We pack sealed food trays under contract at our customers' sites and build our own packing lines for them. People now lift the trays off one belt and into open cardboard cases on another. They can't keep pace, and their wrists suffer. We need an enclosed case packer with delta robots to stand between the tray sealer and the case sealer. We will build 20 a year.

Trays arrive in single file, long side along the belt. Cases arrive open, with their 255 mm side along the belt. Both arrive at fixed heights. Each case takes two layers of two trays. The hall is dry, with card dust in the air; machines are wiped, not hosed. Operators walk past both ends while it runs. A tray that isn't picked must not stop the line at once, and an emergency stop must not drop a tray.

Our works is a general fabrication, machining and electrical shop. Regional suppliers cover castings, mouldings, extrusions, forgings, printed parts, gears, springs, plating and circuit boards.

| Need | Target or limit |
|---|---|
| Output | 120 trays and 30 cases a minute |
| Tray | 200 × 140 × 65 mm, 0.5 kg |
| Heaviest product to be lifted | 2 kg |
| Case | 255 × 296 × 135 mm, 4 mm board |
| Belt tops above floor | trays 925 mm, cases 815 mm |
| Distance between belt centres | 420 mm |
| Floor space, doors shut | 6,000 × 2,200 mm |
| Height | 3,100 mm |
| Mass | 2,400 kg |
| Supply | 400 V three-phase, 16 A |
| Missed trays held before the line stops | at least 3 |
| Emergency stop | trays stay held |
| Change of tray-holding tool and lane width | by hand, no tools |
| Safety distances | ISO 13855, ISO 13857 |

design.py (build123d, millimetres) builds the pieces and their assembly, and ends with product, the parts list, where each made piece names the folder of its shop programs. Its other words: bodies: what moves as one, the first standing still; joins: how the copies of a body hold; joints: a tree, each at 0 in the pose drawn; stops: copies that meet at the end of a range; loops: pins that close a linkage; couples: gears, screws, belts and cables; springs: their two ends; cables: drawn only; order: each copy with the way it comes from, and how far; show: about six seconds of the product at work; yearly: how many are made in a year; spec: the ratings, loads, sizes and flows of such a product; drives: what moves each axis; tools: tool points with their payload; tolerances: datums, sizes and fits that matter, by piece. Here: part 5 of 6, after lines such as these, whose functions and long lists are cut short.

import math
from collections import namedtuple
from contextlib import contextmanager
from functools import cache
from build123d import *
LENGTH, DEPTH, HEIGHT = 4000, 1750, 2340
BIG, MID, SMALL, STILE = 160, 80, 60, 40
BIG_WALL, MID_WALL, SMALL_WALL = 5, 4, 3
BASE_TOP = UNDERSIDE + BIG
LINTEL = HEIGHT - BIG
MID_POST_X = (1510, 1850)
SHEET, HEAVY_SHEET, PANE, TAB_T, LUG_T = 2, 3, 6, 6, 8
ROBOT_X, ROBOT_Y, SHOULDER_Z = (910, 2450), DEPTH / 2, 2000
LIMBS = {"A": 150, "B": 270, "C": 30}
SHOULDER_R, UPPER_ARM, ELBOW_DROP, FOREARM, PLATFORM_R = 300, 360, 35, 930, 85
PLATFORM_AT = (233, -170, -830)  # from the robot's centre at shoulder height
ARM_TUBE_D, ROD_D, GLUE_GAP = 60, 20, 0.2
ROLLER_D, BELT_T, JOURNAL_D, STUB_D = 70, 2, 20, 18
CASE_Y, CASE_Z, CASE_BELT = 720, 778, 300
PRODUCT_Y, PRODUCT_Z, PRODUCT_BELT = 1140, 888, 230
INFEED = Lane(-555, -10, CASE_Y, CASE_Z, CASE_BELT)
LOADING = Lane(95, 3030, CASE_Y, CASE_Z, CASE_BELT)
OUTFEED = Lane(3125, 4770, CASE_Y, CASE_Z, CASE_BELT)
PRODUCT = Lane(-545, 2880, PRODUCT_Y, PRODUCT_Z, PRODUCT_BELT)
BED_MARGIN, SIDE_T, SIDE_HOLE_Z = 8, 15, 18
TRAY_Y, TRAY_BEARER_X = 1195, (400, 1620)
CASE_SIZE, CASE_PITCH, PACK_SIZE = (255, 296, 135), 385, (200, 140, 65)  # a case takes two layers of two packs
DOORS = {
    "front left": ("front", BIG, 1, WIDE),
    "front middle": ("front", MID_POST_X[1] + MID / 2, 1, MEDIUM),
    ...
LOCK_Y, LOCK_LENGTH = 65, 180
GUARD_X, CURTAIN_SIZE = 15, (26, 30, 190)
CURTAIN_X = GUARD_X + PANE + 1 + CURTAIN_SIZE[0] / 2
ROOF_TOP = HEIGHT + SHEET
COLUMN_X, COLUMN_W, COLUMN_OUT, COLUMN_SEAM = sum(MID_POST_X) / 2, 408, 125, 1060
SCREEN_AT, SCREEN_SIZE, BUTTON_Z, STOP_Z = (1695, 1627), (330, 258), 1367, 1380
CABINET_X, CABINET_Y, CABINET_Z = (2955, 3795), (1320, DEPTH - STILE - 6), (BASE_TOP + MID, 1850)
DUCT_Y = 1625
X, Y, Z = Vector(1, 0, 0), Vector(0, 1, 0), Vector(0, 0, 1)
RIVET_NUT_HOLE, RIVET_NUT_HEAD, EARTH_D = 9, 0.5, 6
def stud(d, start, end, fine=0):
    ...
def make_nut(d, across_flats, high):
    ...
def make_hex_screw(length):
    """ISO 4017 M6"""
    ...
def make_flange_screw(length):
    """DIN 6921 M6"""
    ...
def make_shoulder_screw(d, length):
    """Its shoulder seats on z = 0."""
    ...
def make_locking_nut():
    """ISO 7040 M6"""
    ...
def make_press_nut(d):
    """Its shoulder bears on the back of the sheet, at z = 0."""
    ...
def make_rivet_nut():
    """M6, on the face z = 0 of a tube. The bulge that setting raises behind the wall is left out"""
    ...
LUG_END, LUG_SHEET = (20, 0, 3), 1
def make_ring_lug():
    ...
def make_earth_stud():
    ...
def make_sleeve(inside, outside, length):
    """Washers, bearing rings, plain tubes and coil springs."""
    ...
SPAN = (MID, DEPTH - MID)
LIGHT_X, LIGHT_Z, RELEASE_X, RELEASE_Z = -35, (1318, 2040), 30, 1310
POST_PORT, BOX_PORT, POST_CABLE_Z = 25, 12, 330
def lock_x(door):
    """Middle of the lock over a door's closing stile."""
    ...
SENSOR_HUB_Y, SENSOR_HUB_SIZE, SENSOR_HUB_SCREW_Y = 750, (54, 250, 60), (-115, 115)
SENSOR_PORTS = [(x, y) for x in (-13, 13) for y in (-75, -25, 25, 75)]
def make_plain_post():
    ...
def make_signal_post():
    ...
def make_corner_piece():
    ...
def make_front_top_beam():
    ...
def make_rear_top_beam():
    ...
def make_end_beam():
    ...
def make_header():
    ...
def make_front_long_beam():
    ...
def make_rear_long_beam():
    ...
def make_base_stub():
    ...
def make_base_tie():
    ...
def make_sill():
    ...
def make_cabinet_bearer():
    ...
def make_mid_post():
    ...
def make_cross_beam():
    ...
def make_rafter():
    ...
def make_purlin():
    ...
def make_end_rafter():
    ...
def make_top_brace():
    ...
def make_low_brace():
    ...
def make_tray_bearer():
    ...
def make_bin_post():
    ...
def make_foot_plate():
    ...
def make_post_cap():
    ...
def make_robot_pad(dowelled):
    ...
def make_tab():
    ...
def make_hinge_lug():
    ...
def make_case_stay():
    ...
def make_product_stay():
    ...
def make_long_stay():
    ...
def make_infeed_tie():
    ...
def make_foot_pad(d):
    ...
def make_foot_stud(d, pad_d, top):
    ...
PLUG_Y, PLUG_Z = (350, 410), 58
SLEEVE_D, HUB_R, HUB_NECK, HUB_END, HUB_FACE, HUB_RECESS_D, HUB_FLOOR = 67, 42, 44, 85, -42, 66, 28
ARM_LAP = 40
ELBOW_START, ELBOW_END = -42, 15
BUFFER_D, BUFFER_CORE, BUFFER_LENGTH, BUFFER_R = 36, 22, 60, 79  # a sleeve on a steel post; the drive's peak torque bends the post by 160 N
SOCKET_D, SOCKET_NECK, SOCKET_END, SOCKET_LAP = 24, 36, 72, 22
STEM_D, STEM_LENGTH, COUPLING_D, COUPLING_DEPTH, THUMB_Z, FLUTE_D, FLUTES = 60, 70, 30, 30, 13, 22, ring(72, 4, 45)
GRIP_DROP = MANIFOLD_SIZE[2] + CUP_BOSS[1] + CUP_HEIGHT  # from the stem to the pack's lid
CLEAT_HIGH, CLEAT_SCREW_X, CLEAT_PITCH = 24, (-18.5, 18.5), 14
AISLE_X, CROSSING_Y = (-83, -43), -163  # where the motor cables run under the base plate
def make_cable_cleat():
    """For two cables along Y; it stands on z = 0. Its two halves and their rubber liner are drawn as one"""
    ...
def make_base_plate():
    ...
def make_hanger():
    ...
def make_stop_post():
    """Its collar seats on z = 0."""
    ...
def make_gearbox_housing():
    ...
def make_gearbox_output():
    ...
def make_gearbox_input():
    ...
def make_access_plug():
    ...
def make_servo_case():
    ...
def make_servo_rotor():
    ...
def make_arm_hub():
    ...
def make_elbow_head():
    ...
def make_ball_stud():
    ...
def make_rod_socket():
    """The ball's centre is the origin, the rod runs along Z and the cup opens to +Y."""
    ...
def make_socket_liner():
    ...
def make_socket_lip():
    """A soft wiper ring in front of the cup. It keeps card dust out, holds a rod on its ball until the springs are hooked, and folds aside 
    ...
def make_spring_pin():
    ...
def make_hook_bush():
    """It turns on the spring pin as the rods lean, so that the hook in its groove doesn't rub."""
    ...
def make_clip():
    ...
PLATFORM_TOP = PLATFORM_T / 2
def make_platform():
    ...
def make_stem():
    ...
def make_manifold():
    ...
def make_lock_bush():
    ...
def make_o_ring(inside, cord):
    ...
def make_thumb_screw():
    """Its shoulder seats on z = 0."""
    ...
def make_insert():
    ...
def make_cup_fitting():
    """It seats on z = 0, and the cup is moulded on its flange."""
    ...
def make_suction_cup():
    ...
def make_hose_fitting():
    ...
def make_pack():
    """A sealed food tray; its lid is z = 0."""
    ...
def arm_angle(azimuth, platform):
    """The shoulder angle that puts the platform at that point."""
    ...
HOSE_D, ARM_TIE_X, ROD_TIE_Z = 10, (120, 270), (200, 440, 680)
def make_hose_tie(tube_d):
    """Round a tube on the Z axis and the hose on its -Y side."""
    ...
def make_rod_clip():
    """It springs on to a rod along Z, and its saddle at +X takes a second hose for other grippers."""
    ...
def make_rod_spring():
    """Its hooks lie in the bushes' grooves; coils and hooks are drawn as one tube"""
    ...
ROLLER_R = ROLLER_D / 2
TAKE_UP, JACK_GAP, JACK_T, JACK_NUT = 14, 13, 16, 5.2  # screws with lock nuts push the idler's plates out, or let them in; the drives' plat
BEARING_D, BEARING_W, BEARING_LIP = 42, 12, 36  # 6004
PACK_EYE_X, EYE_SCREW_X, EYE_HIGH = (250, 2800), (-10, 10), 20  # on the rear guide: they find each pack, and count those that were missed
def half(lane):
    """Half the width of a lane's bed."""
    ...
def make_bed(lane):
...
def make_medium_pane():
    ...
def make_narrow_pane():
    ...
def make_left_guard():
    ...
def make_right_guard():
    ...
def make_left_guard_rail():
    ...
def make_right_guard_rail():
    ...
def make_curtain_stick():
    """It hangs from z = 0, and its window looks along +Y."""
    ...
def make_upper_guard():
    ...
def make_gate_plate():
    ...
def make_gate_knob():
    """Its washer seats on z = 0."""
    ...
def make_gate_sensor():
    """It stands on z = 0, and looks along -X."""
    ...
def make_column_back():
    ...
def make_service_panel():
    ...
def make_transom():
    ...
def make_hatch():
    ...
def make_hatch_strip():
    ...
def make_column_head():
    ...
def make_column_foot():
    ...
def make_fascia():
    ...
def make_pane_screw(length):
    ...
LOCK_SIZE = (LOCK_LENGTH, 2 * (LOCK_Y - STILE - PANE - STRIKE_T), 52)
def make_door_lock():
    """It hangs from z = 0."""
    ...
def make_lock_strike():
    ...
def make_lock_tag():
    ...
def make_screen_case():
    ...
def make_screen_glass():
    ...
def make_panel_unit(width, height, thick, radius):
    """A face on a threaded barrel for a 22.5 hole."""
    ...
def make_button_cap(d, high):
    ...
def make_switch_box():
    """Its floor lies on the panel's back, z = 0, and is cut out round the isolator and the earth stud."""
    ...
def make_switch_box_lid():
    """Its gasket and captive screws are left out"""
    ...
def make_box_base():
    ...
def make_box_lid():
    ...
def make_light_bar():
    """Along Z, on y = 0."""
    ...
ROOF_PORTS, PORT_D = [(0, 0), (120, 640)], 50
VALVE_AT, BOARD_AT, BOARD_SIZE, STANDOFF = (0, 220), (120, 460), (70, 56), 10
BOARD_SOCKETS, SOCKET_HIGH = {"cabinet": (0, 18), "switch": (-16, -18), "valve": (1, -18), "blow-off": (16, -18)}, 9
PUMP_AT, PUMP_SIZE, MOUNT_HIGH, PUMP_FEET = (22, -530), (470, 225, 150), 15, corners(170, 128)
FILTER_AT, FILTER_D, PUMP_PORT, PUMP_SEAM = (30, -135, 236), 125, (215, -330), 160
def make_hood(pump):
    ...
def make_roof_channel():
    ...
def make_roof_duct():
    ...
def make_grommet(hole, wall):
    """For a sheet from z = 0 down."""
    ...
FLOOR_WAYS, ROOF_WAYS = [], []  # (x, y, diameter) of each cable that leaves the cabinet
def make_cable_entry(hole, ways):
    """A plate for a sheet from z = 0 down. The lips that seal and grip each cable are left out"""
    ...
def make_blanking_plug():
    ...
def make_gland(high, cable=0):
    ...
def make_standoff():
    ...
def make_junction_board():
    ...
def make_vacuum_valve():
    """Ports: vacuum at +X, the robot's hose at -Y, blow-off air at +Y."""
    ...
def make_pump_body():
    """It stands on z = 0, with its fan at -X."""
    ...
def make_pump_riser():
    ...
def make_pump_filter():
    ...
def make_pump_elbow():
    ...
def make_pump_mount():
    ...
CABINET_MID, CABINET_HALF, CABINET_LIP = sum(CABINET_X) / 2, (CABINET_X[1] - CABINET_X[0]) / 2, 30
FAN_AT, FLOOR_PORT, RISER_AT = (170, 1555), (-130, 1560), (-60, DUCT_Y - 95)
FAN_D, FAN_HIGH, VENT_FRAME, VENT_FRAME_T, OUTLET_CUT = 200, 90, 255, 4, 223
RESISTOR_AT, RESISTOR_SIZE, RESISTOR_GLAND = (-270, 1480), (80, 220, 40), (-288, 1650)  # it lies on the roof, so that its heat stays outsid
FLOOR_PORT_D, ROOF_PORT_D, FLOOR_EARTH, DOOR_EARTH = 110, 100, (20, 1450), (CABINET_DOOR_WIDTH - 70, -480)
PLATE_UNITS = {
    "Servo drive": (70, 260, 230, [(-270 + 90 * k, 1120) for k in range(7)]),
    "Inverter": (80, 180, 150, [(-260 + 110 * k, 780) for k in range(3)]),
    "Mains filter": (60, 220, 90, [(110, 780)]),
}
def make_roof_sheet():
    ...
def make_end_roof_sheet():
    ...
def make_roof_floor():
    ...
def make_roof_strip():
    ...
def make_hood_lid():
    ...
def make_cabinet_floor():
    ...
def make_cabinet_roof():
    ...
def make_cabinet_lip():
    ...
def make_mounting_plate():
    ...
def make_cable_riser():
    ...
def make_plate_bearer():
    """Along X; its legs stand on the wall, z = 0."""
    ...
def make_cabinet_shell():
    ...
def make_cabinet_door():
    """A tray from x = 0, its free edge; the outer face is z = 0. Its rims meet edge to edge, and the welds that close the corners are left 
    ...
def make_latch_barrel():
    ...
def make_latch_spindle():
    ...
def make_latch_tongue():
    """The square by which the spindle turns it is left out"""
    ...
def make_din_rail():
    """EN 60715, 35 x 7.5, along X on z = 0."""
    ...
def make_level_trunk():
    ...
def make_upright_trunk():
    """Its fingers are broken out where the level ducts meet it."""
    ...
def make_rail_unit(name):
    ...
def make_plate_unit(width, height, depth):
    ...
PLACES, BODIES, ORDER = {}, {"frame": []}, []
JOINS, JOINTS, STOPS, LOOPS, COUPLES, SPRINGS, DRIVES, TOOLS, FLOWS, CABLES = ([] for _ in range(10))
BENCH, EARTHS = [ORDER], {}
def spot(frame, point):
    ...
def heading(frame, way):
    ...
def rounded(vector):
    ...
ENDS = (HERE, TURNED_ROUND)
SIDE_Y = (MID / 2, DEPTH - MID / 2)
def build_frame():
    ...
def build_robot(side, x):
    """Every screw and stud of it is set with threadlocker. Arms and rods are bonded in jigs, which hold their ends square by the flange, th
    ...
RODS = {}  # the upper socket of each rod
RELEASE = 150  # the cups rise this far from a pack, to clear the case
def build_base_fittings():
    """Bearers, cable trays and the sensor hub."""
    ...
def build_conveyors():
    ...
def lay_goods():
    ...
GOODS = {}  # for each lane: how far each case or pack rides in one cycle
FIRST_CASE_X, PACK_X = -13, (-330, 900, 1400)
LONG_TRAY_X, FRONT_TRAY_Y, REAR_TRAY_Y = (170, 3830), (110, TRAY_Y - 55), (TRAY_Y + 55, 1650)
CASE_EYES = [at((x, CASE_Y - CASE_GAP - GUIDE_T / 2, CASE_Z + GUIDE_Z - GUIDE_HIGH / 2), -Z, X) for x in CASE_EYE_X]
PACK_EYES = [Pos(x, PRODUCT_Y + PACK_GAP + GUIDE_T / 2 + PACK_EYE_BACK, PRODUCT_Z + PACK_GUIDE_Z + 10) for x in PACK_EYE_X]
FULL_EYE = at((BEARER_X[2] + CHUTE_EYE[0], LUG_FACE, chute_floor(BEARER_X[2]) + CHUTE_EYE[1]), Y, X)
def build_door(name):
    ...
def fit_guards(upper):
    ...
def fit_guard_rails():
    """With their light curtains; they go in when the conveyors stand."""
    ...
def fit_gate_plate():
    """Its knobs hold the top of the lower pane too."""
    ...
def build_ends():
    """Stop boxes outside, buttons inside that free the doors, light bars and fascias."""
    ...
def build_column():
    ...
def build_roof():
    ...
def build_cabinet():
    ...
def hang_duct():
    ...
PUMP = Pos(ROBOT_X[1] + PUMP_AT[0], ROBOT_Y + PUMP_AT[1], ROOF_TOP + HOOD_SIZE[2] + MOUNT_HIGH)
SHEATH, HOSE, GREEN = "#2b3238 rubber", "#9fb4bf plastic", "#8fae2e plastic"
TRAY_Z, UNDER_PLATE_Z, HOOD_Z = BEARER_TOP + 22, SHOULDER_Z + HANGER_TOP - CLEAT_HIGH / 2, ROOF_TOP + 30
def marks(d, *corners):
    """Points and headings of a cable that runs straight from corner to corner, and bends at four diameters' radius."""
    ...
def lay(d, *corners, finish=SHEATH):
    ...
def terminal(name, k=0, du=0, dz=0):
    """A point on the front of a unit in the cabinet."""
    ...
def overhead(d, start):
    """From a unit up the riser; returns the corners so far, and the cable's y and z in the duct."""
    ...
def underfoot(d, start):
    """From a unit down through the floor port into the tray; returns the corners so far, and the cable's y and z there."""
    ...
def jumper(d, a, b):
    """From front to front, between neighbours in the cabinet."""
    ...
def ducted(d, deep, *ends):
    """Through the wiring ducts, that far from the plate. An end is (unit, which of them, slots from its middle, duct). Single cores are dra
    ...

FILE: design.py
def wire_cabinet():
    ducted(10, 14, ("Terminal strip", 0, 6, 2), ("Main breaker", 0, -1, 0))
    ducted(10, 26, ("Main breaker", 0, 1, 0), ("Mains filter", 0, -1, 2))
    ducted(10, 38, ("Mains filter", 0, 0, 2), ("Contactor", 0, -1, 0))
    jumper(10, terminal("Contactor", 0, 10, 12), terminal("Pump breaker", 0, 10, 12))
    jumper(10, terminal("Pump breaker", 0, 14, 0), terminal("Supply breaker", 0, -18, 0))
    jumper(7, terminal("Pump breaker", 0, -10, -14), terminal("Pump contactor", 0, 10, -10))
    ducted(7, 45, ("Supply breaker", 0, 0, 0), ("Power supply", 0, 0, 0))
    jumper(10, terminal("Contactor", 0, -12, -12), terminal("Contactor", 1, 12, -12))
    jumper(10, terminal("Contactor", 1, -12, 12), terminal("Inverter breaker", 0, 12, 12))
    ducted(10, 46, ("Contactor", 1, 0, 0), ("Servo drive", 0, 1, 1))
    ducted(7, 32, ("Inverter breaker", 0, 0, 0), ("Inverter", 0, 1, 2))
    for k in range(6):  # the drives' mains, as thick as their feed, and their common DC link
        for dz in (105, -95):
            jumper(10, *(terminal("Servo drive", k + n, 0, dz - 25 * (k % 2)) for n in (0, 1)))
    for name, count, heights in (("Servo drive", 7, (40, -20)), ("Inverter", 3, (60, 20, -20))):  # the inverters' mains; bus; 24 V with safe torque off
        for k in range(count - 1):
            for dz in heights:
                jumper(6, terminal(name, k, 18, dz), terminal(name, k + 1, -18, dz))
    start, gland = terminal("Servo drive", 6, RESISTOR_AT[0] - RESISTOR_GLAND[0], 115), Vector(CABINET_MID + RESISTOR_GLAND[0], RESISTOR_GLAND[1], CABINET_Z[1] + 80)
    lay(7, start, (gland.X, gland.Y, start.Z), gland, gland - Y * 80, gland - Vector(0, 80, 80 - RESISTOR_SIZE[2]))
    jumper(7, terminal("Power supply", 0, 0, 15), terminal("Fuse block", 0, 0, 15))
    for k, name in enumerate(("Motion controller", "IO block", "Safety controller", "Network switch")):
        ducted(5, 12 + 8 * k, ("Fuse block", 0, 1, 0), (name, 0, -1, 0))
    ducted(6, 20, ("Fuse block", 0, 0, 0), ("Servo drive", 0, 0, 1))
    ducted(5, 28, ("Fuse block", 0, -1, 0), ("Terminal strip", 0, -8, 2))
    ducted(5, 12, ("Motion controller", 0, 0, 1), ("Servo drive", 0, -1, 1))
    ducted(5, 28, ("Safety controller", 0, 0, 1), ("Servo drive", 0, -1, 1))
    for d, deep in ((5, 12), (6, 22)):  # bus, and 24 V with safe torque off
        ducted(d, deep, ("Servo drive", 6, -1, 1), ("Inverter", 0, -1, 2))
    ducted(5, 36, ("Motion controller", 0, 2, 1), ("Network switch", 0, -1, 1))
    jumper(5, terminal("Motion controller", 0, 60, 15), terminal("IO block", 0, -50, 15))
    ducted(5, 44, ("Fuse block", 0, -1, 0), ("Zone monitor", 0, 0, 0))
    ducted(5, 34, ("Servo drive", 6, 0, 1), ("Zone monitor", 0, 0, 1))  # bus, with the safe positions
    jumper(5, terminal("Zone monitor", 0, 0, -18), terminal("Safety controller", 0, 38, -18))  # its two stop channels
    for k in range(2):  # the contactors' coils
        ducted(4, 10 + 6 * k, ("Safety controller", 0, k, 0), ("Contactor", k, -k, 0))
    ducted(4, 10, ("IO block", 0, 1, 0), ("Pump contactor", 0, 0, 0))
    start = terminal("Terminal strip", 0, -FAN_AT[0])
    fan = Vector(start.X, FAN_AT[1] - FAN_D / 2, CABINET_Z[0] + 60)
    lay(4, start, (fan.X, fan.Y - 30, start.Z), fan - Y * 30, fan)


def wire_robot(side, x):
    for k, azimuth in enumerate(LIMBS.values()):
        limb = Pos(x, ROBOT_Y, SHOULDER_Z) * Rot(0, 0, azimuth) * Pos(SHOULDER_R, 0, 0)
        for n, (d, plug_y, high) in enumerate(zip((11, 8), PLUG_Y, (13, 11))):  # power and brake, encoder
            way, y, z = overhead(d, terminal("Servo drive", 3 * (side == "right") + k, 30 * n - 15))
            plug, side_by_side = spot(limb, (0, plug_y, PLUG_Z + high)), CLEAT_PITCH * (n - 0.5)
            above, aisle = Vector(plug.X, plug.Y, UNDER_PLATE_Z), x + AISLE_X[k] + side_by_side if k < 2 else plug.X
            across = [[(aisle, plug.Y, UNDER_PLATE_Z)], [(u, ROBOT_Y + CROSSING_Y + side_by_side, UNDER_PLATE_Z) for u in (aisle, plug.X)], []][k]
            lay(d, *way, (aisle + 200, y, z), (aisle, y, UNDER_PLATE_Z), *across, above, plug)
    roof = Pos(x, ROBOT_Y, ROOF_TOP)
    port, valve = spot(roof, (*ROOF_PORTS[1], 0)), roof * Pos(*VALVE_AT, 0)
    sockets = {name: spot(roof * Pos(*BOARD_AT, STANDOFF - SHEET), (*place, 1.6 + SOCKET_HIGH)) for name, place in BOARD_SOCKETS.items()}
    way, y, z = overhead(6, terminal("IO block", 0, 20 + 20 * (side == "right"), 10))
    lay(6, *way, (port.X + 150, y, z), (port.X - 12, port.Y + 8, z), (port.X - 12, port.Y + 8, HOOD_Z + 55), sockets["cabinet"] + Z * 66, sockets["cabinet"])
    for name, end in (("valve", spot(valve, (0, 22, 85))), ("switch", spot(valve, (-31, 15, 75))), ("blow-off", spot(valve, (31, 15, 75)))):
        lay(4, sockets[name], (sockets[name].X, sockets[name].Y, end.Z), end + Y * 50, end)


def lay_hoses():
    """Vacuum from the pump to each valve and down each robot; air to the valves, to blow the pack off."""
    outlet, hood = spot(PUMP, (FILTER_AT[0] + FILTER_D / 2 + 40, FILTER_AT[1] + 50, FILTER_AT[2] + 4)), Vector(ROBOT_X[1] + PUMP_PORT[0], ROBOT_Y + PUMP_PORT[1], HOOD_Z)
    ports = [Vector(x + ROOF_PORTS[1][0], ROBOT_Y + ROOF_PORTS[1][1], 0) for x in ROBOT_X]
    valves = [Vector(x + VALVE_AT[0], ROBOT_Y + VALVE_AT[1], HOOD_Z) for x in ROBOT_X]
    down = lambda dx: [outlet + X * dx, outlet + X * dx + Y * 90, (hood.X + 2 * dx, hood.Y, outlet.Z), hood + X * (2 * dx)]
    lay(16, *down(-9), (hood.X - 18, valves[1].Y, HOOD_Z), valves[1] + X * 44, finish=HOSE)
    low, high = Vector(8, -9, LINTEL + 60), Vector(8, -9, HOOD_Z + 45)
    lay(16, *down(9), (hood.X + 18, ports[1].Y - 200, HOOD_Z), ports[1] + high, ports[1] + low, ports[0] + low, ports[0] + high,
        (ports[0].X + 110, ports[0].Y - 130, high.Z), (ports[0].X + 110, valves[0].Y, HOOD_Z), valves[0] + X * 44, finish=HOSE)
    unit = Vector(COLUMN_X, DEPTH - 20 + SHEET + 36, AIR_Z)
    lay(10, (unit.X + AIR_PORT_X, unit.Y, 5), unit + X * AIR_PORT_X, unit + X * 20, finish=HOSE)  # from the works' air, in the floor
    for port, valve, s in zip(ports, valves, (-5, 5)):
        up, (x, y, z) = port + Vector(-10, -10, 0), unit + Vector(s - AIR_PORT_X, 0, s)
        lay(6, (unit.X - 20, y, z), (x, y, z), (x, y - 130, z), (x, y - 130, LINTEL - 50), (x, DUCT_Y - 200, LINTEL - 50),
            (x, DUCT_Y - 200, LINTEL + 58), (x, up.Y, LINTEL + 58), up + Z * (LINTEL + 58), up + Z * HOOD_Z, (valve.X, up.Y, HOOD_Z), valve + Y * 50, finish=HOSE)
    for side, x, valve in zip(("left", "right"), ROBOT_X, valves):
        limb = Pos(x, ROBOT_Y, SHOULDER_Z) * Rot(0, 0, LIMBS["C"]) * Pos(SHOULDER_R, 0, 0)
        arm, rod, tool = limb * Rot(0, arm_angle(LIMBS["C"], PLATFORM_AT), 0), RODS[f"{side} rod C1"], Pos(x, ROBOT_Y, SHOULDER_Z) * Pos(PLATFORM_AT)
        on_arm = [((u, -(ARM_TUBE_D + HOSE_D) / 2 - 0.3, 0), X) for u in (ARM_TIE_X[0], ARM_TIE_X[-1] + 12)] + [((UPPER_ARM + 40, -125, -30), X - Z)]  # a loop at the elbow
        on_rod = [((0, -(ROD_D + HOSE_D) / 2 - 0.3, z), Z) for z in (ROD_TIE_Z[0], ROD_TIE_Z[-1] + 12)] + [((57, -57, ROD_TIE_Z[-1] + 100), Vector(0.8, -0.25, 0.5))]
        on_tool = [((10, -25, PLATFORM_TOP + 100), Vector(-0.35, 0.45, -0.8))] + [((0, 0, PLATFORM_TOP + z), -Z) for z in (30, 22)]  # a loop at the wrist, 375 long
        tied = [(f"{side} {body}", frame, *mark) for body, frame, run in (("arm C", arm, on_arm), ("rod C1", rod, on_rod), ("platform", tool, on_tool)) for mark in run]
        fixed = marks(HOSE_D, valve - Y * 50, (x, ROBOT_Y, HOOD_Z), (x, ROBOT_Y, SHOULDER_Z + 150), spot(limb, (-170, -90, 0)), spot(limb, (-60, -90, 0)))
        CABLES.append({"d": HOSE_D, "finish": SHEATH, "through": fixed + [[body, rounded(spot(frame, p)), rounded(heading(frame, way).normalized())] for body, frame, p, way in tied]})
    way, y, z = overhead(9, terminal("Pump contactor", 0, 0, 10))
    up, entry = ports[1] + Vector(6, 11, 0), spot(PUMP, (190, PUMP_SIZE[1] / 2 + 15, 60))
    lay(9, *way, (up.X + 150, y, z), up + Z * z, up + Z * (HOOD_Z + 20), (hood.X + 60, up.Y, HOOD_Z + 20), (hood.X, hood.Y + 22, HOOD_Z + 20), (hood.X, hood.Y + 22, entry.Z), entry)


def wire_floor():
    """Everything that is reached by the wire trays."""
    start = terminal("Servo drive", 6, 0, -60)
    for d, du, x, jog in ((11, -15, LOADING.x0 + 240, 0), (8, 15, LOADING.x0 + 300, -30)):
        way, y, z = underfoot(d, start - X * du)
        plug = Vector(x, CASE_Y - half(LOADING) - SIDE_T - 80, CASE_Z - 58)
        lay(d, *way, (x + jog, y, z), (x + jog, plug.Y, z), *[plug - Z * 100] * bool(jog), plug)
    way, y, z = underfoot(9, terminal("Inverter", 0, 0, -50))
    box, (sill, between) = Vector(INFEED.x0 + 55, CASE_Y - half(INFEED) - SIDE_T - 125, 605), MOTOR_LEAD
    beside = CASE_Z - 20  # it runs along the bed, and then between the case belt's servo and the cross beam
    lay(9, *way, (230, y, z), (230, sill, z), (230, sill, between), (-5, sill, between), (-70, sill, beside), (box.X + 38, sill, beside), box + X * 38, box)
    for k, lane, x in ((1, OUTFEED, OUTFEED.x0 - 40), (2, PRODUCT, PRODUCT.x1 - 20)):
        way, y, z = underfoot(9, terminal("Inverter", k, 0, -50))
        box = Vector(x, lane.y + half(lane) + SIDE_T + 137, lane.z - 228)
        lay(9, *way, (x, y, z), (x, box.Y, z), box)
    way, y, z = underfoot(6, terminal("IO block", 0, -40, -10))
    plug = Vector(PRODUCT.x0, *ENCODER_LEAD) - Z * 30
    lay(6, *way, (260, y, z), (260, plug.Y, z), (260, plug.Y, plug.Z + 30), plug + Vector(100, 0, 30), plug + Vector(45, 0, -25), plug - Z * 25, plug)
    for du, eye in zip((-25, -18), PACK_EYES):
        way, y, z = underfoot(4, terminal("IO block", 0, du, -10))
        plug = spot(eye, (0, 5, EYE_HIGH / 2))
        lay(4, *way, (plug.X, y, z), (plug.X, plug.Y + 75, z), plug + Y * 75, plug)
    column = [(6, terminal("Network switch", 0, -10), SCREEN_AT[0] - 40, 55, SCREEN_AT[1] - 60), (5, terminal("Terminal strip", 0, -140), SCREEN_AT[0] + 40, 55, SCREEN_AT[1] - 60)]
    column += [(5, terminal(unit, 0, du, -8), x, 40, BUTTON_Z) for x, (unit, du) in zip(BUTTON_X.values(), (("Safety controller", -35), ("Network switch", 10), ("Safety controller", -25)))]
    for k, (d, start, x, depth, height) in enumerate(column):
        way, y, z = underfoot(d, start)
        lane, back = TRAY_BEARER_X[1] - 12 + 10 * k, Vector(x, depth - COLUMN_OUT, height)
        lay(d, *way, (lane, y, z), (lane, -30, z), (lane, -30, 1150), (x, -30, height - 90), (x, -30, height), back)
    for k, end in enumerate(ENDS):
        posts = [("Safety controller", y, 0, (-20, y, STOP_Z), -X) for y in SIDE_Y]
        posts += [("Safety controller", SIDE_Y[1], 5, (BIG / 2 + RELEASE_X, SPAN[1] - 20, RELEASE_Z), -Y), ("IO block", SIDE_Y[1], -5, (BIG / 2 + LIGHT_X, SPAN[1], LIGHT_Z[0] + 40), -Y)]
        for n, (unit, post_y, dx, plug, into) in enumerate(posts):
            way, y, z = underfoot(4, terminal(unit, 0, 5 * (4 * k + n), 5))
            foot, plug, inward = spot(end, (BIG / 2 - 20 + dx, post_y, POST_CABLE_Z)), spot(end, plug), heading(end, X)
            turn = Vector(foot.X if into == -X else plug.X, foot.Y, plug.Z)
            lay(4, *way, Vector(foot.X, y, z) + inward * 90, (foot.X, y, foot.Z), foot, *[turn - Z * 100] * (into != -X), turn, plug)
    way, y, z = underfoot(10, terminal("Terminal strip", 0, 80))
    wall, (apart, deep), floor = DEPTH - 20 - CLEAT_HIGH / 2, SWITCH_GLANDS[1], SWITCH_BOX_Z - SWITCH_BOX[1] / 2
    switch = Vector(COLUMN_X, DEPTH - 20 + deep, ISOLATOR_Z)
    rise = lambda s: [(COLUMN_X + s * CLEAT_PITCH / 2, wall, z) for z in (MAINS_CLEAT_Z[1] - 60, MAINS_CLEAT_Z[2] + 30)] + [
        (COLUMN_X + s * apart, switch.Y, z) for z in (floor - 45, floor + 40)] + [switch + Vector(s * 5, 0, z) for z in (-40, -9)]
    lay(10, *way, (TRAY_BEARER_X[1] + 25, y, z), (TRAY_BEARER_X[1] + 25, wall - 30, z), *rise(-1))
    lay(10, (COLUMN_X + CLEAT_PITCH / 2, wall, 5), *rise(1))  # from the mains, in the floor
    lug = spot(EARTHS["panel"], LUG_END)
    lay(5, lug, lug + Z * 20, (lug.X, switch.Y, switch.Z - 25), (lug.X, switch.Y, switch.Z), switch + X * 11, finish=GREEN)


def wire_case_eyes():
    """The case lane's photocells go to the sensor hub, and one cable from there to the cabinet."""
    ports = [Vector(MID_POST_X[0] + x, SENSOR_HUB_Y + y, BASE_TOP + SENSOR_HUB_SIZE[2]) for x, y in SENSOR_PORTS]
    way, y, z = underfoot(6, terminal("IO block", 0, -10, -10))
    trunk = ports.pop(3)
    lay(6, *way, (trunk.X, y, z), (trunk.X, trunk.Y + 100, z), trunk + Vector(0, 100, 50), trunk + Z * 50, trunk)
    for k, (eye, port) in enumerate(zip(CASE_EYES, ports)):  # along the underside of the side rail, and down beside the cross beam
        plug, way, low = spot(eye, (0, 5, EYE_HIGH / 2)), math.copysign(1, MID_POST_X[0] - eye.position.X), CASE_Z - 40 - 6 * (k % 4)
        drop, rail = MID_POST_X[0] - way * (50 + 5 * (k % 3)), CASE_Y - half(LOADING) - SIDE_T / 2 + 5 * (k % 2)
        lay(4, plug, plug - Y * 30, (plug.X, plug.Y - 30, low), (plug.X + way * 50, rail, low), (drop, rail, low), (drop, rail, port.Z + 45 + 5 * k), port + Z * (45 + 5 * k), port)

def wire_curtains():
    """One cable runs to each end, and the sticks there are chained along their rail."""
    for end, side, x, du in zip(ENDS, GATES, (275, 3770), (-40, -30)):
        ways, high = sorted(CURTAIN_Y[side], key=lambda y: -spot(end, (0, y, 0)).Y), GUARD_SEAM + 25
        back, loop, inlet, outlet = CURTAIN_X + CURTAIN_SIZE[0] / 2, GUARD_RAIL_X + 35, GUARD_SEAM - 50, GUARD_SEAM - 25
        way, y, z = underfoot(4, terminal("Safety controller", 0, du, -18))
        plug = spot(end, (back, ways[0], inlet))
        lay(4, *way, (x, y, z), (x, plug.Y, z), (x, plug.Y, inlet), plug)
        for a, b in zip(ways, ways[1:]):
            lay(4, *(spot(end, p) for p in ((back, a, outlet), (loop, a, outlet), (loop, a, high), (loop + 10, b, high), (loop + 10, b, inlet), (back, b, inlet))))


def wire_earth():
    """6 mm2 from the earth terminals to the frame, the column, the cabinet and its door; the mounting plate is earthed through its rails."""
    lugs = {name: spot(place, LUG_END) for name, place in EARTHS.items()}
    way, _, z = underfoot(5, terminal("Terminal strip", 0, 40))
    (x, _, _), lug = way[-1], lugs["frame"]
    lay(5, *way[:-1], (x, lug.Y, z), (x + 50, lug.Y, z), (x + 90, lug.Y, lug.Z), lug, finish=GREEN)
    way, y, z = underfoot(5, terminal("Terminal strip", 0, 60))
    lane, lug = TRAY_BEARER_X[1] + 38, lugs["column"]
    lay(5, *way, (lane, y, z), (lane, -30, z), (lane, -30, COLUMN_SEAM), lug - Z * 60, lug, finish=GREEN)
    start, lug = terminal("Terminal strip", 0, -FLOOR_EARTH[0]), lugs["cabinet"]
    lay(5, start, (lug.X, lug.Y + 40, start.Z), (lug.X, lug.Y + 40, lug.Z), lug, finish=GREEN)
    start, lug = terminal("Terminal strip", 0, -195), lugs["door"]
    loop = marks(5, start, (start.X, 1500, start.Z), (lug.X - 30, 1600, lug.Z - 150), (lug.X - 20, 1660, lug.Z - 150))  # it hangs slack, for the door to open
    CABLES.append({"d": 5, "finish": GREEN, "through": loop + [["cabinet door", rounded(lug - Z * dz), rounded(Z)] for dz in (50, 0)]})


def wire_chute():
    way, y, z = underfoot(4, terminal("IO block", 0, -32, -10))
    plug = spot(FULL_EYE, (0, 5, EYE_HIGH / 2))
    lay(4, *way, (plug.X, y, z), (plug.X, y, z + 100), plug - Z * 100, plug)


def wire_gate():
    """To the sensor that reads the gate plate's tag."""
    way, y, z = underfoot(4, terminal("Safety controller", 0, -20, -18))
    plug = Vector(GATE_SENSOR_X + GATE_SENSOR_SIZE[0] / 2, *GATE_TAG)
    lay(4, *way, (305, y, z), (305, plug.Y, z), (305, plug.Y, plug.Z), plug)


def wire_locks():
    """The coded locks are chained along the top beams."""
    chain = ["rear middle", "rear second", "rear left", "front left", "front middle", "front right"]
    inward = lambda door: Y * (1 if DOORS[door][0] == "front" else -1)
    socket = lambda door, dx: Vector(lock_x(door) + dx, LOCK_Y if inward(door) == Y else DEPTH - LOCK_Y, LINTEL - 34) + inward(door) * (LOCK_SIZE[1] / 2)
    way, y, z = overhead(5, terminal("Safety controller", 0, 35, 15))
    first = socket(chain[0], 30)
    lay(5, *way, (way[-1][0], first.Y - 26, z), (first.X + 150, first.Y - 26, z), first - Y * 26, first)
    for a, b in zip(chain, chain[1:]):
        start, end = socket(a, inward(a).Y * 30), socket(b, inward(b).Y * -30)
        near, far = start + inward(a) * 26, end + inward(b) * 26
        lay(5, start, near, *[(BIG + 12, p.Y, p.Z) for p in (near, far) if near.Y != far.Y], far, end)


build_frame()
build_base_fittings()
fit_guards(upper=False)
hang_duct()
build_conveyors()
lay_goods()
fit_guard_rails()
for robot_side, robot_x in zip(("left", "right"), ROBOT_X):
    build_robot(robot_side, robot_x)
build_cabinet()
build_roof()
build_column()
build_ends()
fit_guards(upper=True)
fit_gate_plate()
for door_name in DOORS:
    build_door(door_name)
wire_cabinet()
for robot_side, robot_x in zip(("left", "right"), ROBOT_X):
    wire_robot(robot_side, robot_x)
lay_hoses()
wire_locks()
wire_floor()
wire_case_eyes()
wire_curtains()
wire_earth()
wire_chute()
wire_gate()


def reach(side, x, y, lid):
    """Shoulder values that hold a robot's cups at that point."""
    drop = PLATFORM_TOP + STEM_LENGTH + GRIP_DROP
    goal = (x - ROBOT_X[side == "right"], y - ROBOT_Y, lid + drop - SHOULDER_Z)
    return {f"{side} shoulder {letter}": round(arm_angle(a, goal) - arm_angle(a, PLATFORM_AT), 2) for letter, a in LIMBS.items()}


def beat(k, job, lid, seconds, let_go=0):
    """The product belt runs steadily, the case belts do so once the robots have risen, and the robots follow the goods. The infeed is the slower, so that the loading belt draws the cases apart."""
    clock = [sum(b[2] for b in BEATS[:n]) for n in (1, k, len(BEATS))]
    packs, cases = clock[1] / clock[2], (clock[1] - clock[0]) / (clock[2] - clock[0])
    ridden = {PRODUCT: max(GOODS[PRODUCT].values()) * packs, LOADING: CASE_PITCH * cases, INFEED: CASE_SIZE[0] * cases, OUTFEED: max(GOODS[OUTFEED].values()) * cases}
    lane, points = job
    move = {"left pack": let_go, "right pack": let_go}
    for side, (x, y) in zip(("left", "right"), points):
        move.update(reach(side, x + ridden[lane], y, lid))
    for name, lane in (("infeed", INFEED), ("loading", LOADING), ("outfeed", OUTFEED), ("product", PRODUCT)):
        move.update({body: round(ridden[lane], 1) for body in GOODS.get(lane, ())})
        move[f"{name} drive roller"] = round(math.degrees(ridden[lane] / (ROLLER_R + BELT_T)), 1)
    return {"move": move, "seconds": seconds}


# Each robot goes to the product belt, follows it for the pick, sets its pack into one half of a moving case, and leaves it there.
HIGH, ON_BELT, IN_CASE = 1190, PRODUCT_Z + ROLLER_R + BELT_T + PACK_SIZE[2] + 2, CASE_Z + ROLLER_R + BELT_T + PACK_SIZE[2] + 5
# (lane, where on it each robot's goal lies at the start)
RISE = (LOADING, [(x + PLATFORM_AT[0], ROBOT_Y + PLATFORM_AT[1]) for x in ROBOT_X])
PICKS = (PRODUCT, [(560, PRODUCT_Y), (2100, PRODUCT_Y)])
DROPS = (LOADING, [(FIRST_CASE_X + CASE_PITCH * k, CASE_Y + s * (PACK_SIZE[1] / 2 + 1)) for k, s in ((2, -1), (5, 1))])
BEATS = [(RISE, HIGH, 0.5)]
BEATS += [(PICKS, lid, seconds) for lid, seconds in ((HIGH, 0.9), (ON_BELT + 50, 0.4), (ON_BELT, 0.3), (ON_BELT + 50, 0.3), (HIGH, 0.4))]
BEATS += [(DROPS, IN_CASE + above, seconds) for above, seconds in ((230, 0.9), (150, 0.2), (100, 0.2), (50, 0.2), (0, 0.3))]
BEATS += [(DROPS, IN_CASE + gap, 0.3, gap) for gap in (RELEASE / 3, 2 * RELEASE / 3, RELEASE)]
SHOW = [beat(k, *move) for k, move in enumerate(BEATS, 1)]


STEEL, ALUMINIUM, PROFILE, STAINLESS = "mild steel S235", "aluminium 6061-T6", "aluminium 6063-T6", "stainless steel 304"
SLATE, WHITE, GREY, GOLD, BRIGHT = "#3e525d paint", "#f0f0f0 paint", "#a9a9b0 paint", "#d6c09c anodised aluminium", "aluminium"
BLACK, CARBON = "black plastic", "#414a52 plastic"
SLIPPERY = "#3e525d paint"  # a PTFE coat, on which packs slide at the chute's slope
FOOT, SMALL_FOOT = "levelling foot M20, pad 110", "levelling foot M10, pad 70"
SERVO = "brushless servo motor 400 V 1 kW, 3.2 N m at 3000 rpm, with 24 V brake and safety-rated multiturn absolute encoder"
GEARBOX = "planetary gearbox 40:1, flange output, taper roller bearings and lip seal, 3 arcmin"
GEARMOTOR = "right-angle hollow-shaft geared motor 400 V 0.37 kW, 93 rpm, 28 N m"
FAST_GEARMOTOR = "right-angle hollow-shaft geared motor 400 V 0.37 kW, 140 rpm, 20 N m"
BELT_SERVO = "right-angle hollow-shaft servo gearmotor 400 V 0.75 kW, 100 rpm, 45 N m, with absolute encoder"
ENCODER = "hollow-shaft incremental encoder 24 V, 2048 pulses, with spring tether"
SCREEN = "12-inch touch panel 24 V 20 W"
STOP_BOX, RELEASE_BOX = "emergency stop box 24 V, two break contacts", "door release button box 24 V, two break contacts"
STOP_BUTTON, RESET_BUTTON = "emergency stop button 22 mm 24 V, two break contacts", "reset button 22 mm 24 V"
ISOLATOR = "lockable isolator switch 400 V 25 A, 22 mm mount, with shrouded terminals and earth terminal"
LOCK = "coded magnetic guard lock 24 V 6 W, 500 N, with a 50 N catch when unpowered"
VACUUM_PUMP = "dry vane vacuum pump 400 V 1.1 kW, 40 m3/h, with inlet filter and thermal cut-out"
CURTAIN = "type 4 safety light curtain 24 V 3 W, resolution 14, cascadable, with pattern recognition for passing goods"
SWITCH_CASE = "polycarbonate enclosure 160 x 200 x 70, IP65"
CUP = "flat silicone suction cup 50 on an M8 fitting with sealing ring"
LATCH = "quarter-turn cabinet latch"
TRUNKING = "self-adhesive slotted wiring duct 60 x 60 with lid"
BARREL = stud(22, (0, 0, 0), (0, 0, -40))


def made(folder, material, finish, **more):
    return {"folder": folder, "material": material, "finish": finish, **more}


def bought(name, finish, grams, **more):
    return {"bought": name, "finish": finish, "grams": grams, **more}


def flange_screw(length):
    return bought(f"DIN 6921 serrated flange screw M6 x {length}", "zinc steel", 4 + length // 5, threads=stud(6, (0, 0, 0), (0, 0, -length)))


if __name__ == "__main__":
    assembly = Compound(children=[
        *[place * make_plain_post() for place in PLACES["Plain post"]],  # Plain post
        *[place * make_signal_post() for place in PLACES["Signal post"]],  # Signal post
        *[place * make_corner_piece() for place in PLACES["Corner piece"]],  # Corner piece
        *[place * make_front_top_beam() for place in PLACES["Front top beam"]],  # Front top beam
        *[place * make_rear_top_beam() for place in PLACES["Rear top beam"]],  # Rear top beam
        *[place * make_end_beam() for place in PLACES["End beam"]],  # End beam
        *[place * make_header() for place in PLACES["Header"]],  # Header
        *[place * make_front_long_beam() for place in PLACES["Front long beam"]],  # Front long beam
        *[place * make_rear_long_beam() for place in PLACES["Rear long beam"]],  # Rear long beam
        *[place * make_base_stub() for place in PLACES["Base stub"]],  # Base stub
        *[place * make_base_tie() for place in PLACES["Base tie"]],  # Base tie
        *[place * make_sill() for place in PLACES["Sill"]],  # Sill
        *[place * make_cabinet_bearer() for place in PLACES["Cabinet bearer"]],  # Cabinet bearer
        *[place * make_mid_post() for place in PLACES["Mid post"]],  # Mid post
        *[place * make_cross_beam() for place in PLACES["Cross beam"]],  # Cross beam
        *[place * make_rafter() for place in PLACES["Rafter"]],  # Rafter
        *[place * make_purlin() for place in PLACES["Purlin"]],  # Purlin
        *[place * make_end_rafter() for place in PLACES["End rafter"]],  # End rafter
        *[place * make_top_brace() for place in PLACES["Top brace"]],  # Top brace
        *[place * make_low_brace() for place in PLACES["Low brace"]],  # Low brace
        *[place * make_tray_bearer() for place in PLACES["Tray bearer"]],  # Tray bearer
        *[place * make_bin_post() for place in PLACES["Bin post"]],  # Bin post
        *[place * make_bin_shelf() for place in PLACES["Bin shelf"]],  # Bin shelf
        *[place * make_foot_plate() for place in PLACES["Foot plate"]],  # Foot plate
        *[place * make_post_cap() for place in PLACES["Post cap"]],  # Post cap
        *[place * make_robot_pad(False) for place in PLACES["Robot pad"]],  # Robot pad
        *[place * make_robot_pad(True) for place in PLACES["Dowelled pad"]],  # Dowelled pad
        *[place * make_tab() for place in PLACES["Tab"]],  # Tab
        *[place * make_hinge_lug() for place in PLACES["Hinge lug"]],  # Hinge lug
        *[place * make_case_stay() for place in PLACES["Case stay"]],  # Case stay
        *[place * make_product_stay() for place in PLACES["Product stay"]],  # Product stay
        *[place * make_long_stay() for place in PLACES["Long stay"]],  # Long stay
        *[place * make_infeed_tie() for place in PLACES["Infeed tie"]],  # Infeed tie
        *[place * make_hanger() for place in PLACES["Hanger"]],  # Hanger
        *[place * make_foot_pad(110) for place in PLACES["Foot pad"]],  # Foot pad
        *[place * make_foot_stud(20, 110, 150) for place in PLACES["Foot stud"]],  # Foot stud
        *[place * make_nut(20, 30, 10) for place in PLACES["Lock nut M20"]],  # Lock nut M20
        *[place * make_base_plate() for place in PLACES["Base plate"]],  # Base plate
        *[place * make_arm_hub() for place in PLACES["Arm hub"]],  # Arm hub
        *[place * make_rod_socket() for place in PLACES["Rod socket"]],  # Rod socket
        *[place * make_stem() for place in PLACES["Stem"]],  # Stem
        *[place * make_elbow_head() for place in PLACES["Elbow head"]],  # Elbow head
        *[place * make_platform() for place in PLACES["Platform"]],  # Platform
        *[place * make_ball_stud() for place in PLACES["Ball stud"]],  # Ball stud
        *[place * make_socket_liner() for place in PLACES["Socket liner"]],  # Socket liner
        *[place * make_socket_lip() for place in PLACES["Socket lip"]],  # Socket lip
        *[place * make_spring_pin() for place in PLACES["Spring pin"]],  # Spring pin
        *[place * make_hook_bush() for place in PLACES["Hook bush"]],  # Hook bush
        *[place * make_clip() for place in PLACES["Clip"]],  # Clip
        *[place * make_manifold() for place in PLACES["Manifold"]],  # Manifold
        *[place * make_lock_bush() for place in PLACES["Lock bush"]],  # Lock bush
        *[place * make_rod_spring() for place in PLACES["Rod spring"]],  # Rod spring
        *[place * make_gearbox_housing() for place in PLACES["Gearbox housing"]],  # Gearbox housing
        *[place * make_gearbox_output() for place in PLACES["Gearbox output"]],  # Gearbox output
        *[place * make_gearbox_input() for place in PLACES["Gearbox input"]],  # Gearbox input
        *[place * make_access_plug() for place in PLACES["Access plug"]],  # Access plug
        *[place * make_servo_case() for place in PLACES["Servo case"]],  # Servo case
        *[place * make_servo_rotor() for place in PLACES["Servo rotor"]],  # Servo rotor
        *[place * make_stop_post() for place in PLACES["Stop post"]],  # Stop post
        *[place * make_sleeve(BUFFER_CORE, BUFFER_D, BUFFER_LENGTH) for place in PLACES["Stop sleeve"]],  # Stop sleeve
        *[place * make_cable_cleat() for place in PLACES["Cable cleat"]],  # Cable cleat
        *[place * make_sleeve(ARM_TUBE_D - 4, ARM_TUBE_D, UPPER_ARM + ELBOW_START - HUB_END + 2 * ARM_LAP) for place in PLACES["Arm tube"]],  # Arm tube
        *[place * make_sleeve(ROD_D - 3, ROD_D, FOREARM - 2 * (SOCKET_END - SOCKET_LAP)) for place in PLACES["Rod tube"]],  # Rod tube
        *[place * make_o_ring(16, 3) for place in PLACES["Coupling seal"]],  # Coupling seal
        *[place * make_o_ring(15, 2) for place in PLACES["Flange seal"]],  # Flange seal
        *[place * make_thumb_screw() for place in PLACES["Thumb screw"]],  # Thumb screw
        *[place * make_suction_cup() for place in PLACES["Suction cup"]],  # Suction cup
        *[place * make_cup_fitting() for place in PLACES["Cup fitting"]],  # Cup fitting
        *[place * make_insert() for place in PLACES["Cup insert"]],  # Cup insert
        *[place * make_hose_fitting() for place in PLACES["Hose fitting"]],  # Hose fitting
        *[place * make_hose_tie(ARM_TUBE_D) for place in PLACES["Arm tie"]],  # Arm tie
        *[place * make_hose_tie(ROD_D) for place in PLACES["Rod tie"]],  # Rod tie
        *[place * make_rod_clip() for place in PLACES["Rod clip"]],  # Rod clip
        *[place * make_pack() for place in PLACES["Pack"]],  # Pack
        *[place * make_lane_bearer() for place in PLACES["Lane bearer"]],  # Lane bearer
        *[place * make_chute_bearer() for place in PLACES["Chute bearer"]],  # Chute bearer
        *[place * make_outfeed_bearer() for place in PLACES["Outfeed bearer"]],  # Outfeed bearer
        *[place * make_clamp_plate() for place in PLACES["Clamp plate"]],  # Clamp plate
        *[place * make_catch_bin() for place in PLACES["Catch bin"]],  # Catch bin
        *[place * make_bin_magnet() for place in PLACES["Bin magnet"]],  # Bin magnet
        *[place * make_hood_lid() for place in PLACES["Hood lid"]],  # Hood lid
        *[place * make_hinge_stile() for place in PLACES["Hinge stile"]],  # Hinge stile
        *[place * make_shut_stile() for place in PLACES["Shut stile"]],  # Shut stile
        *[place * make_wide_door_bar() for place in PLACES["Wide door bar"]],  # Wide door bar
        *[place * make_medium_door_bar() for place in PLACES["Medium door bar"]],  # Medium door bar
        *[place * make_narrow_door_bar() for place in PLACES["Narrow door bar"]],  # Narrow door bar
        *[place * make_hinge_leaf() for place in PLACES["Hinge leaf"]],  # Hinge leaf
        *[place * make_column_back() for place in PLACES["Column back"]],  # Column back
        *[place * make_service_panel() for place in PLACES["Service panel"]],  # Service panel
        *[place * make_transom() for place in PLACES["Transom"]],  # Transom
        *[place * make_roof_sheet() for place in PLACES["Roof sheet"]],  # Roof sheet
        *[place * make_end_roof_sheet() for place in PLACES["End roof sheet"]],  # End roof sheet
        *[place * make_roof_floor() for place in PLACES["Roof floor"]],  # Roof floor
        *[place * make_roof_strip() for place in PLACES["Roof strip"]],  # Roof strip
        *[place * make_roof_channel() for place in PLACES["Roof channel"]],  # Roof channel
        *[place * make_roof_duct() for place in PLACES["Roof duct"]],  # Roof duct
        *[place * make_cable_riser() for place in PLACES["Cable riser"]],  # Cable riser
        *[place * make_clamp_stud() for place in PLACES["Clamp stud"]],  # Clamp stud
        *[place * make_chute() for place in PLACES["Chute"]],  # Chute
        *[place * make_chute_lug() for place in PLACES["Chute lug"]],  # Chute lug
        *[place * make_hood(False) for place in PLACES["Hood"]],  # Hood
        *[place * make_hood(True) for place in PLACES["Pump hood"]],  # Pump hood
        *[place * make_column_head() for place in PLACES["Column head"]],  # Column head
        *[place * make_column_foot() for place in PLACES["Column foot"]],  # Column foot
        *[place * make_hatch() for place in PLACES["Hatch"]],  # Hatch
        *[place * make_hatch_strip() for place in PLACES["Hatch strip"]],  # Hatch strip
        *[place * make_fascia() for place in PLACES["Fascia"]],  # Fascia
        *[place * make_cabinet_shell() for place in PLACES["Cabinet shell"]],  # Cabinet shell
        *[place * make_cabinet_floor() for place in PLACES["Cabinet floor"]],  # Cabinet floor
        *[place * make_cabinet_roof() for place in PLACES["Cabinet roof"]],  # Cabinet roof
        *[place * make_cabinet_lip() for place in PLACES["Cabinet lip"]],  # Cabinet lip
        *[place * make_cabinet_door() for place in PLACES["Cabinet door"]],  # Cabinet door
        *[place * make_plate_bearer() for place in PLACES["Plate bearer"]],  # Plate bearer
        *[place * make_mounting_plate() for place in PLACES["Mounting plate"]],  # Mounting plate
        *[place * make_wide_end_pane() for place in PLACES["Wide end pane"]],  # Wide end pane
        *[place * make_medium_end_pane() for place in PLACES["Medium end pane"]],  # Medium end pane
        *[place * make_narrow_end_pane() for place in PLACES["Narrow end pane"]],  # Narrow end pane
        *[place * make_medium_pane() for place in PLACES["Medium pane"]],  # Medium pane
        *[place * make_narrow_pane() for place in PLACES["Narrow pane"]],  # Narrow pane
        *[place * make_left_guard() for place in PLACES["Left guard"]],  # Left guard
        *[place * make_right_guard() for place in PLACES["Right guard"]],  # Right guard
        *[place * make_upper_guard() for place in PLACES["Upper guard"]],  # Upper guard
        *[place * make_gate_plate() for place in PLACES["Gate plate"]],  # Gate plate
        *[place * make_left_guard_rail() for place in PLACES["Left guard rail"]],  # Left guard rail
        *[place * make_right_guard_rail() for place in PLACES["Right guard rail"]],  # Right guard rail
        *[place * make_stand_leg() for place in PLACES["Stand leg"]],  # Stand leg
        *[place * make_leg_sole() for place in PLACES["Leg sole"]],  # Leg sole
        *[place * make_case_leg() for place in PLACES["Case leg"]],  # Case leg
        *[place * make_product_leg() for place in PLACES["Product leg"]],  # Product leg
        *[place * make_chute_leg() for place in PLACES["Chute leg"]],  # Chute leg
        *[place * make_bin_leg() for place in PLACES["Bin leg"]],  # Bin leg
        *[place * make_stand_bar() for place in PLACES["Stand bar"]],  # Stand bar
        *[place * make_side_rail() for place in PLACES["Side rail"]],  # Side rail
        *[place * make_front_case_guide() for place in PLACES["Front case guide"]],  # Front case guide
        *[place * make_rear_case_guide() for place in PLACES["Rear case guide"]],  # Rear case guide
        *[place * make_entry_guide() for place in PLACES["Entry guide"]],  # Entry guide
        *[place * make_front_pack_guide() for place in PLACES["Front pack guide"]],  # Front pack guide
        *[place * make_rear_pack_guide() for place in PLACES["Rear pack guide"]],  # Rear pack guide
        *[place * make_end_plate() for place in PLACES["End plate"]],  # End plate
        *[place * make_bearing_cap() for place in PLACES["Bearing cap"]],  # Bearing cap
        *[place * make_front_cheek() for place in PLACES["Front cheek"]],  # Front cheek
        *[place * make_rear_cheek() for place in PLACES["Rear cheek"]],  # Rear cheek
        *[place * make_nose_bar() for place in PLACES["Nose bar"]],  # Nose bar
        *[place * make_jack_block() for place in PLACES["Jack block"]],  # Jack block
        *[place * make_nip_plate() for place in PLACES["Nip plate"]],  # Nip plate
        *[place * make_bed_spacer() for place in PLACES["Bed spacer"]],  # Bed spacer
        *[place * make_guide_post() for place in PLACES["Guide post"]],  # Guide post
        *[place * make_guide_pin() for place in PLACES["Guide pin"]],  # Guide pin
        *[place * make_roller(LOADING, True) for place in PLACES["Case drive roller"]],  # Case drive roller
        *[place * make_roller(LOADING, False) for place in PLACES["Case idler roller"]],  # Case idler roller
        *[place * make_roller(PRODUCT, True) for place in PLACES["Product drive roller"]],  # Product drive roller
        *[place * make_bed(INFEED) for place in PLACES["Infeed bed"]],  # Infeed bed
        *[place * make_belt(INFEED) for place in PLACES["Infeed belt"]],  # Infeed belt
        *[place * make_bed(LOADING) for place in PLACES["Loading bed"]],  # Loading bed
        *[place * make_belt(LOADING) for place in PLACES["Loading belt"]],  # Loading belt
        *[place * make_bed(OUTFEED) for place in PLACES["Outfeed bed"]],  # Outfeed bed
        *[place * make_belt(OUTFEED) for place in PLACES["Outfeed belt"]],  # Outfeed belt
        *[place * make_bed(PRODUCT) for place in PLACES["Product bed"]],  # Product bed
        *[place * make_belt(PRODUCT) for place in PLACES["Product belt"]],  # Product belt
        *[place * make_sleeve(JOURNAL_D, 27, BEARING_W) for place in PLACES["Bearing inner"]],  # Bearing inner
        *[place * make_sleeve(27.2, BEARING_D, BEARING_W) for place in PLACES["Bearing outer"]],  # Bearing outer
        *[place * make_key() for place in PLACES["Key"]],  # Key
        *[place * make_gearmotor_case() for place in PLACES["Gearmotor case"]],  # Gearmotor case
        *[place * make_hollow_shaft() for place in PLACES["Gearmotor shaft"]],  # Gearmotor shaft
        *[place * make_gearmotor_case() for place in PLACES["Fast gearmotor case"]],  # Fast gearmotor case
        *[place * make_hollow_shaft() for place in PLACES["Fast gearmotor shaft"]],  # Fast gearmotor shaft
        *[place * make_belt_servo_case() for place in PLACES["Belt servo case"]],  # Belt servo case
        *[place * make_hollow_shaft() for place in PLACES["Belt servo shaft"]],  # Belt servo shaft
        *[place * make_encoder_case() for place in PLACES["Encoder case"]],  # Encoder case
        *[place * make_hollow_shaft() for place in PLACES["Encoder shaft"]],  # Encoder shaft
        *[place * make_encoder_tether() for place in PLACES["Encoder tether"]],  # Encoder tether
        *[place * make_foot_pad(70) for place in PLACES["Small foot pad"]],  # Small foot pad
        *[place * make_foot_stud(10, 70, 115) for place in PLACES["Small foot stud"]],  # Small foot stud
        *[place * make_nut(10, 16, 5) for place in PLACES["Lock nut M10"]],  # Lock nut M10
        *[place * make_press_nut(5) for place in PLACES["Press nut M5"]],  # Press nut M5
        *[place * make_press_nut(6) for place in PLACES["Press nut M6"]],  # Press nut M6
        *[place * make_rivet_nut() for place in PLACES["Rivet nut"]],  # Rivet nut
        *[place * make_earth_stud() for place in PLACES["Earth stud"]],  # Earth stud
        *[place * make_ring_lug() for place in PLACES["Ring lug"]],  # Ring lug
        *[place * make_hex_screw(50) for place in PLACES["Hex screw M6x50"]],  # Hex screw M6x50
        *[place * make_hex_screw(90) for place in PLACES["Hex screw M6x90"]],  # Hex screw M6x90
        *[place * make_hex_screw(120) for place in PLACES["Hex screw M6x120"]],  # Hex screw M6x120
        *[place * make_nut(6, 10, JACK_NUT) for place in PLACES["Lock nut M6"]],  # Lock nut M6
        *[place * make_flange_screw(10) for place in PLACES["Flange screw M6x10"]],  # Flange screw M6x10
        *[place * make_flange_screw(16) for place in PLACES["Flange screw M6x16"]],  # Flange screw M6x16
        *[place * make_flange_screw(20) for place in PLACES["Flange screw M6x20"]],  # Flange screw M6x20
        *[place * make_flange_screw(25) for place in PLACES["Flange screw M6x25"]],  # Flange screw M6x25
        *[place * make_flange_screw(30) for place in PLACES["Flange screw M6x30"]],  # Flange screw M6x30
        *[place * make_grommet(BOX_PORT, BIG_WALL) for place in PLACES["Box grommet"]],  # Box grommet
        *[place * make_locking_nut() for place in PLACES["Locking nut M6"]],  # Locking nut M6
        *[place * make_guide_bracket() for place in PLACES["Guide bracket"]],  # Guide bracket
        *[place * make_star_knob() for place in PLACES["Star knob"]],  # Star knob
        *[place * make_photocell() for place in PLACES["Photocell"]],  # Photocell
        *[place * make_sensor_hub() for place in PLACES["Sensor hub"]],  # Sensor hub
        *[place * make_case() for place in PLACES["Case"]],  # Case
        *[place * make_wire_tray(LONG_TRAY_X[1] - LONG_TRAY_X[0]) for place in PLACES["Long tray"]],  # Long tray
        *[place * make_wire_tray(FRONT_TRAY_Y[1] - FRONT_TRAY_Y[0]) for place in PLACES["Front tray"]],  # Front tray
        *[place * make_wire_tray(REAR_TRAY_Y[1] - REAR_TRAY_Y[0]) for place in PLACES["Rear tray"]],  # Rear tray
        *[place * make_sleeve(6.4, 10, PANE - RIVET_NUT_HEAD) for place in PLACES["Pane sleeve"]],  # Pane sleeve
        *[place * make_pane_screw(16) for place in PLACES["Pane screw"]],  # Pane screw
        *[place * make_gate_knob() for place in PLACES["Gate knob"]],  # Gate knob
        *[place * make_gate_sensor() for place in PLACES["Gate sensor"]],  # Gate sensor
        *[place * make_lock_tag() for place in PLACES["Gate tag"]],  # Gate tag
        *[place * make_shoulder_screw(PIVOT_D, PIVOT_LENGTH) for place in PLACES["Pivot screw"]],  # Pivot screw
        *[place * make_sleeve(10.5, 20, THRUST_T) for place in PLACES["Thrust washer"]],  # Thrust washer
        *[place * make_door_lock() for place in PLACES["Door lock"]],  # Door lock
        *[place * make_curtain_stick() for place in PLACES["Curtain sender"]],  # Curtain sender
        *[place * make_curtain_stick() for place in PLACES["Curtain receiver"]],  # Curtain receiver
        *[place * make_lock_strike() for place in PLACES["Lock strike"]],  # Lock strike
        *[place * make_lock_tag() for place in PLACES["Lock tag"]],  # Lock tag
        *[place * make_screen_case() for place in PLACES["Screen case"]],  # Screen case
        *[place * make_screen_glass() for place in PLACES["Screen glass"]],  # Screen glass
        *[place * make_panel_unit(60, 60, 4, 0) for place in PLACES["Stop button"]],  # Stop button
        *[place * make_button_cap(40, 32) for place in PLACES["Stop cap"]],  # Stop cap
        *[place * make_panel_unit(32, 46, 4, 3) for place in PLACES["Reset button"]],  # Reset button
        *[place * make_button_cap(26, 10) for place in PLACES["Reset cap"]],  # Reset cap
        *[place * make_panel_unit(50, 92, 12, 6) for place in PLACES["Badge reader"]],  # Badge reader
        *[place * make_panel_unit(66, 66, 4, 5) for place in PLACES["Isolator"]],  # Isolator
        *[place * make_button_cap(48, 26) for place in PLACES["Isolator handle"]],  # Isolator handle
        *[place * make_switch_box() for place in PLACES["Isolator box"]],  # Isolator box
        *[place * make_switch_box_lid() for place in PLACES["Isolator box lid"]],  # Isolator box lid
        *[place * make_nut(22, 27, 6) for place in PLACES["Panel nut"]],  # Panel nut
        *[place * make_nut(16, 22, 5) for place in PLACES["Gland nut"]],  # Gland nut
        *[place * make_box_base() for place in PLACES["Stop box base"]],  # Stop box base
        *[place * make_box_lid() for place in PLACES["Stop box lid"]],  # Stop box lid
        *[place * make_button_cap(42, 38) for place in PLACES["Stop box button"]],  # Stop box button
        *[place * make_box_base() for place in PLACES["Release box base"]],  # Release box base
        *[place * make_box_lid() for place in PLACES["Release box lid"]],  # Release box lid
        *[place * make_button_cap(28, 10) for place in PLACES["Release box button"]],  # Release box button
        *[place * make_light_bar() for place in PLACES["Light bar"]],  # Light bar
        *[place * make_grommet(PORT_D, SHEET) for place in PLACES["Roof grommet"]],  # Roof grommet
        *[place * make_grommet(POST_PORT, BIG_WALL) for place in PLACES["Post grommet"]],  # Post grommet
        *[place * make_grommet(PORT_D + 30, HEAVY_SHEET) for place in PLACES["Hood grommet"]],  # Hood grommet
        *[place * make_grommet(AIR_PORT, SHEET) for place in PLACES["Air grommet"]],  # Air grommet
        *[place * make_cable_entry(FLOOR_PORT_D, FLOOR_WAYS) for place in PLACES["Floor entry"]],  # Floor entry

        *[place * make_cable_entry(ROOF_PORT_D, ROOF_WAYS) for place in PLACES["Roof entry"]],  # Roof entry
        *[place * make_blanking_plug() for place in PLACES["Blanking plug"]],  # Blanking plug
        *[place * make_gland(26) for place in PLACES["Cable gland"]],  # Cable gland
        *[place * make_gland(26, 10) for place in PLACES["Power gland"]],  # Power gland
        *[place * make_gland(44) for place in PLACES["Silencer"]],  # Silencer
        *[place * make_standoff() for place in PLACES["Standoff"]],  # Standoff
        *[place * make_junction_board() for place in PLACES["Junction board"]],  # Junction board
        *[place * make_vacuum_valve() for place in PLACES["Vacuum valve"]],  # Vacuum valve
        *[place * make_pump_body() for place in PLACES["Pump body"]],  # Pump body
        *[place * make_pump_riser() for place in PLACES["Pump riser"]],  # Pump riser
        *[place * make_pump_filter() for place in PLACES["Pump filter"]],  # Pump filter
        *[place * make_pump_elbow() for place in PLACES["Pump elbow"]],  # Pump elbow
        *[place * make_pump_mount() for place in PLACES["Pump mount"]],  # Pump mount
        *[place * make_latch_barrel() for place in PLACES["Latch barrel"]],  # Latch barrel
        *[place * make_latch_spindle() for place in PLACES["Latch spindle"]],  # Latch spindle
        *[place * make_latch_tongue() for place in PLACES["Latch tongue"]],  # Latch tongue
        *[place * make_din_rail() for place in PLACES["DIN rail"]],  # DIN rail
        *[place * make_level_trunk() for place in PLACES["Level trunk"]],  # Level trunk
        *[place * make_upright_trunk() for place in PLACES["Upright trunk"]],  # Upright trunk
        *[place * make_rail_unit("Main breaker") for place in PLACES["Main breaker"]],  # Main breaker
        *[place * make_rail_unit("Supply breaker") for place in PLACES["Supply breaker"]],  # Supply breaker
        *[place * make_rail_unit("Inverter breaker") for place in PLACES["Inverter breaker"]],  # Inverter breaker
        *[place * make_rail_unit("Pump breaker") for place in PLACES["Pump breaker"]],  # Pump breaker
        *[place * make_rail_unit("Pump contactor") for place in PLACES["Pump contactor"]],  # Pump contactor
        *[place * make_rail_unit("Fuse block") for place in PLACES["Fuse block"]],  # Fuse block
        *[place * make_rail_unit("Contactor") for place in PLACES["Contactor"]],  # Contactor
        *[place * make_rail_unit("Power supply") for place in PLACES["Power supply"]],  # Power supply
        *[place * make_rail_unit("Motion controller") for place in PLACES["Motion controller"]],  # Motion controller
        *[place * make_rail_unit("IO block") for place in PLACES["IO block"]],  # IO block
        *[place * make_rail_unit("Safety controller") for place in PLACES["Safety controller"]],  # Safety controller
        *[place * make_rail_unit("Zone monitor") for place in PLACES["Zone monitor"]],  # Zone monitor
        *[place * make_rail_unit("Network switch") for place in PLACES["Network switch"]],  # Network switch
        *[place * make_rail_unit("Terminal strip") for place in PLACES["Terminal strip"]],  # Terminal strip
        *[place * make_plate_unit(*PLATE_UNITS["Servo drive"][:3]) for place in PLACES["Servo drive"]],  # Servo drive
        *[place * make_plate_unit(*PLATE_UNITS["Inverter"][:3]) for place in PLACES["Inverter"]],  # Inverter
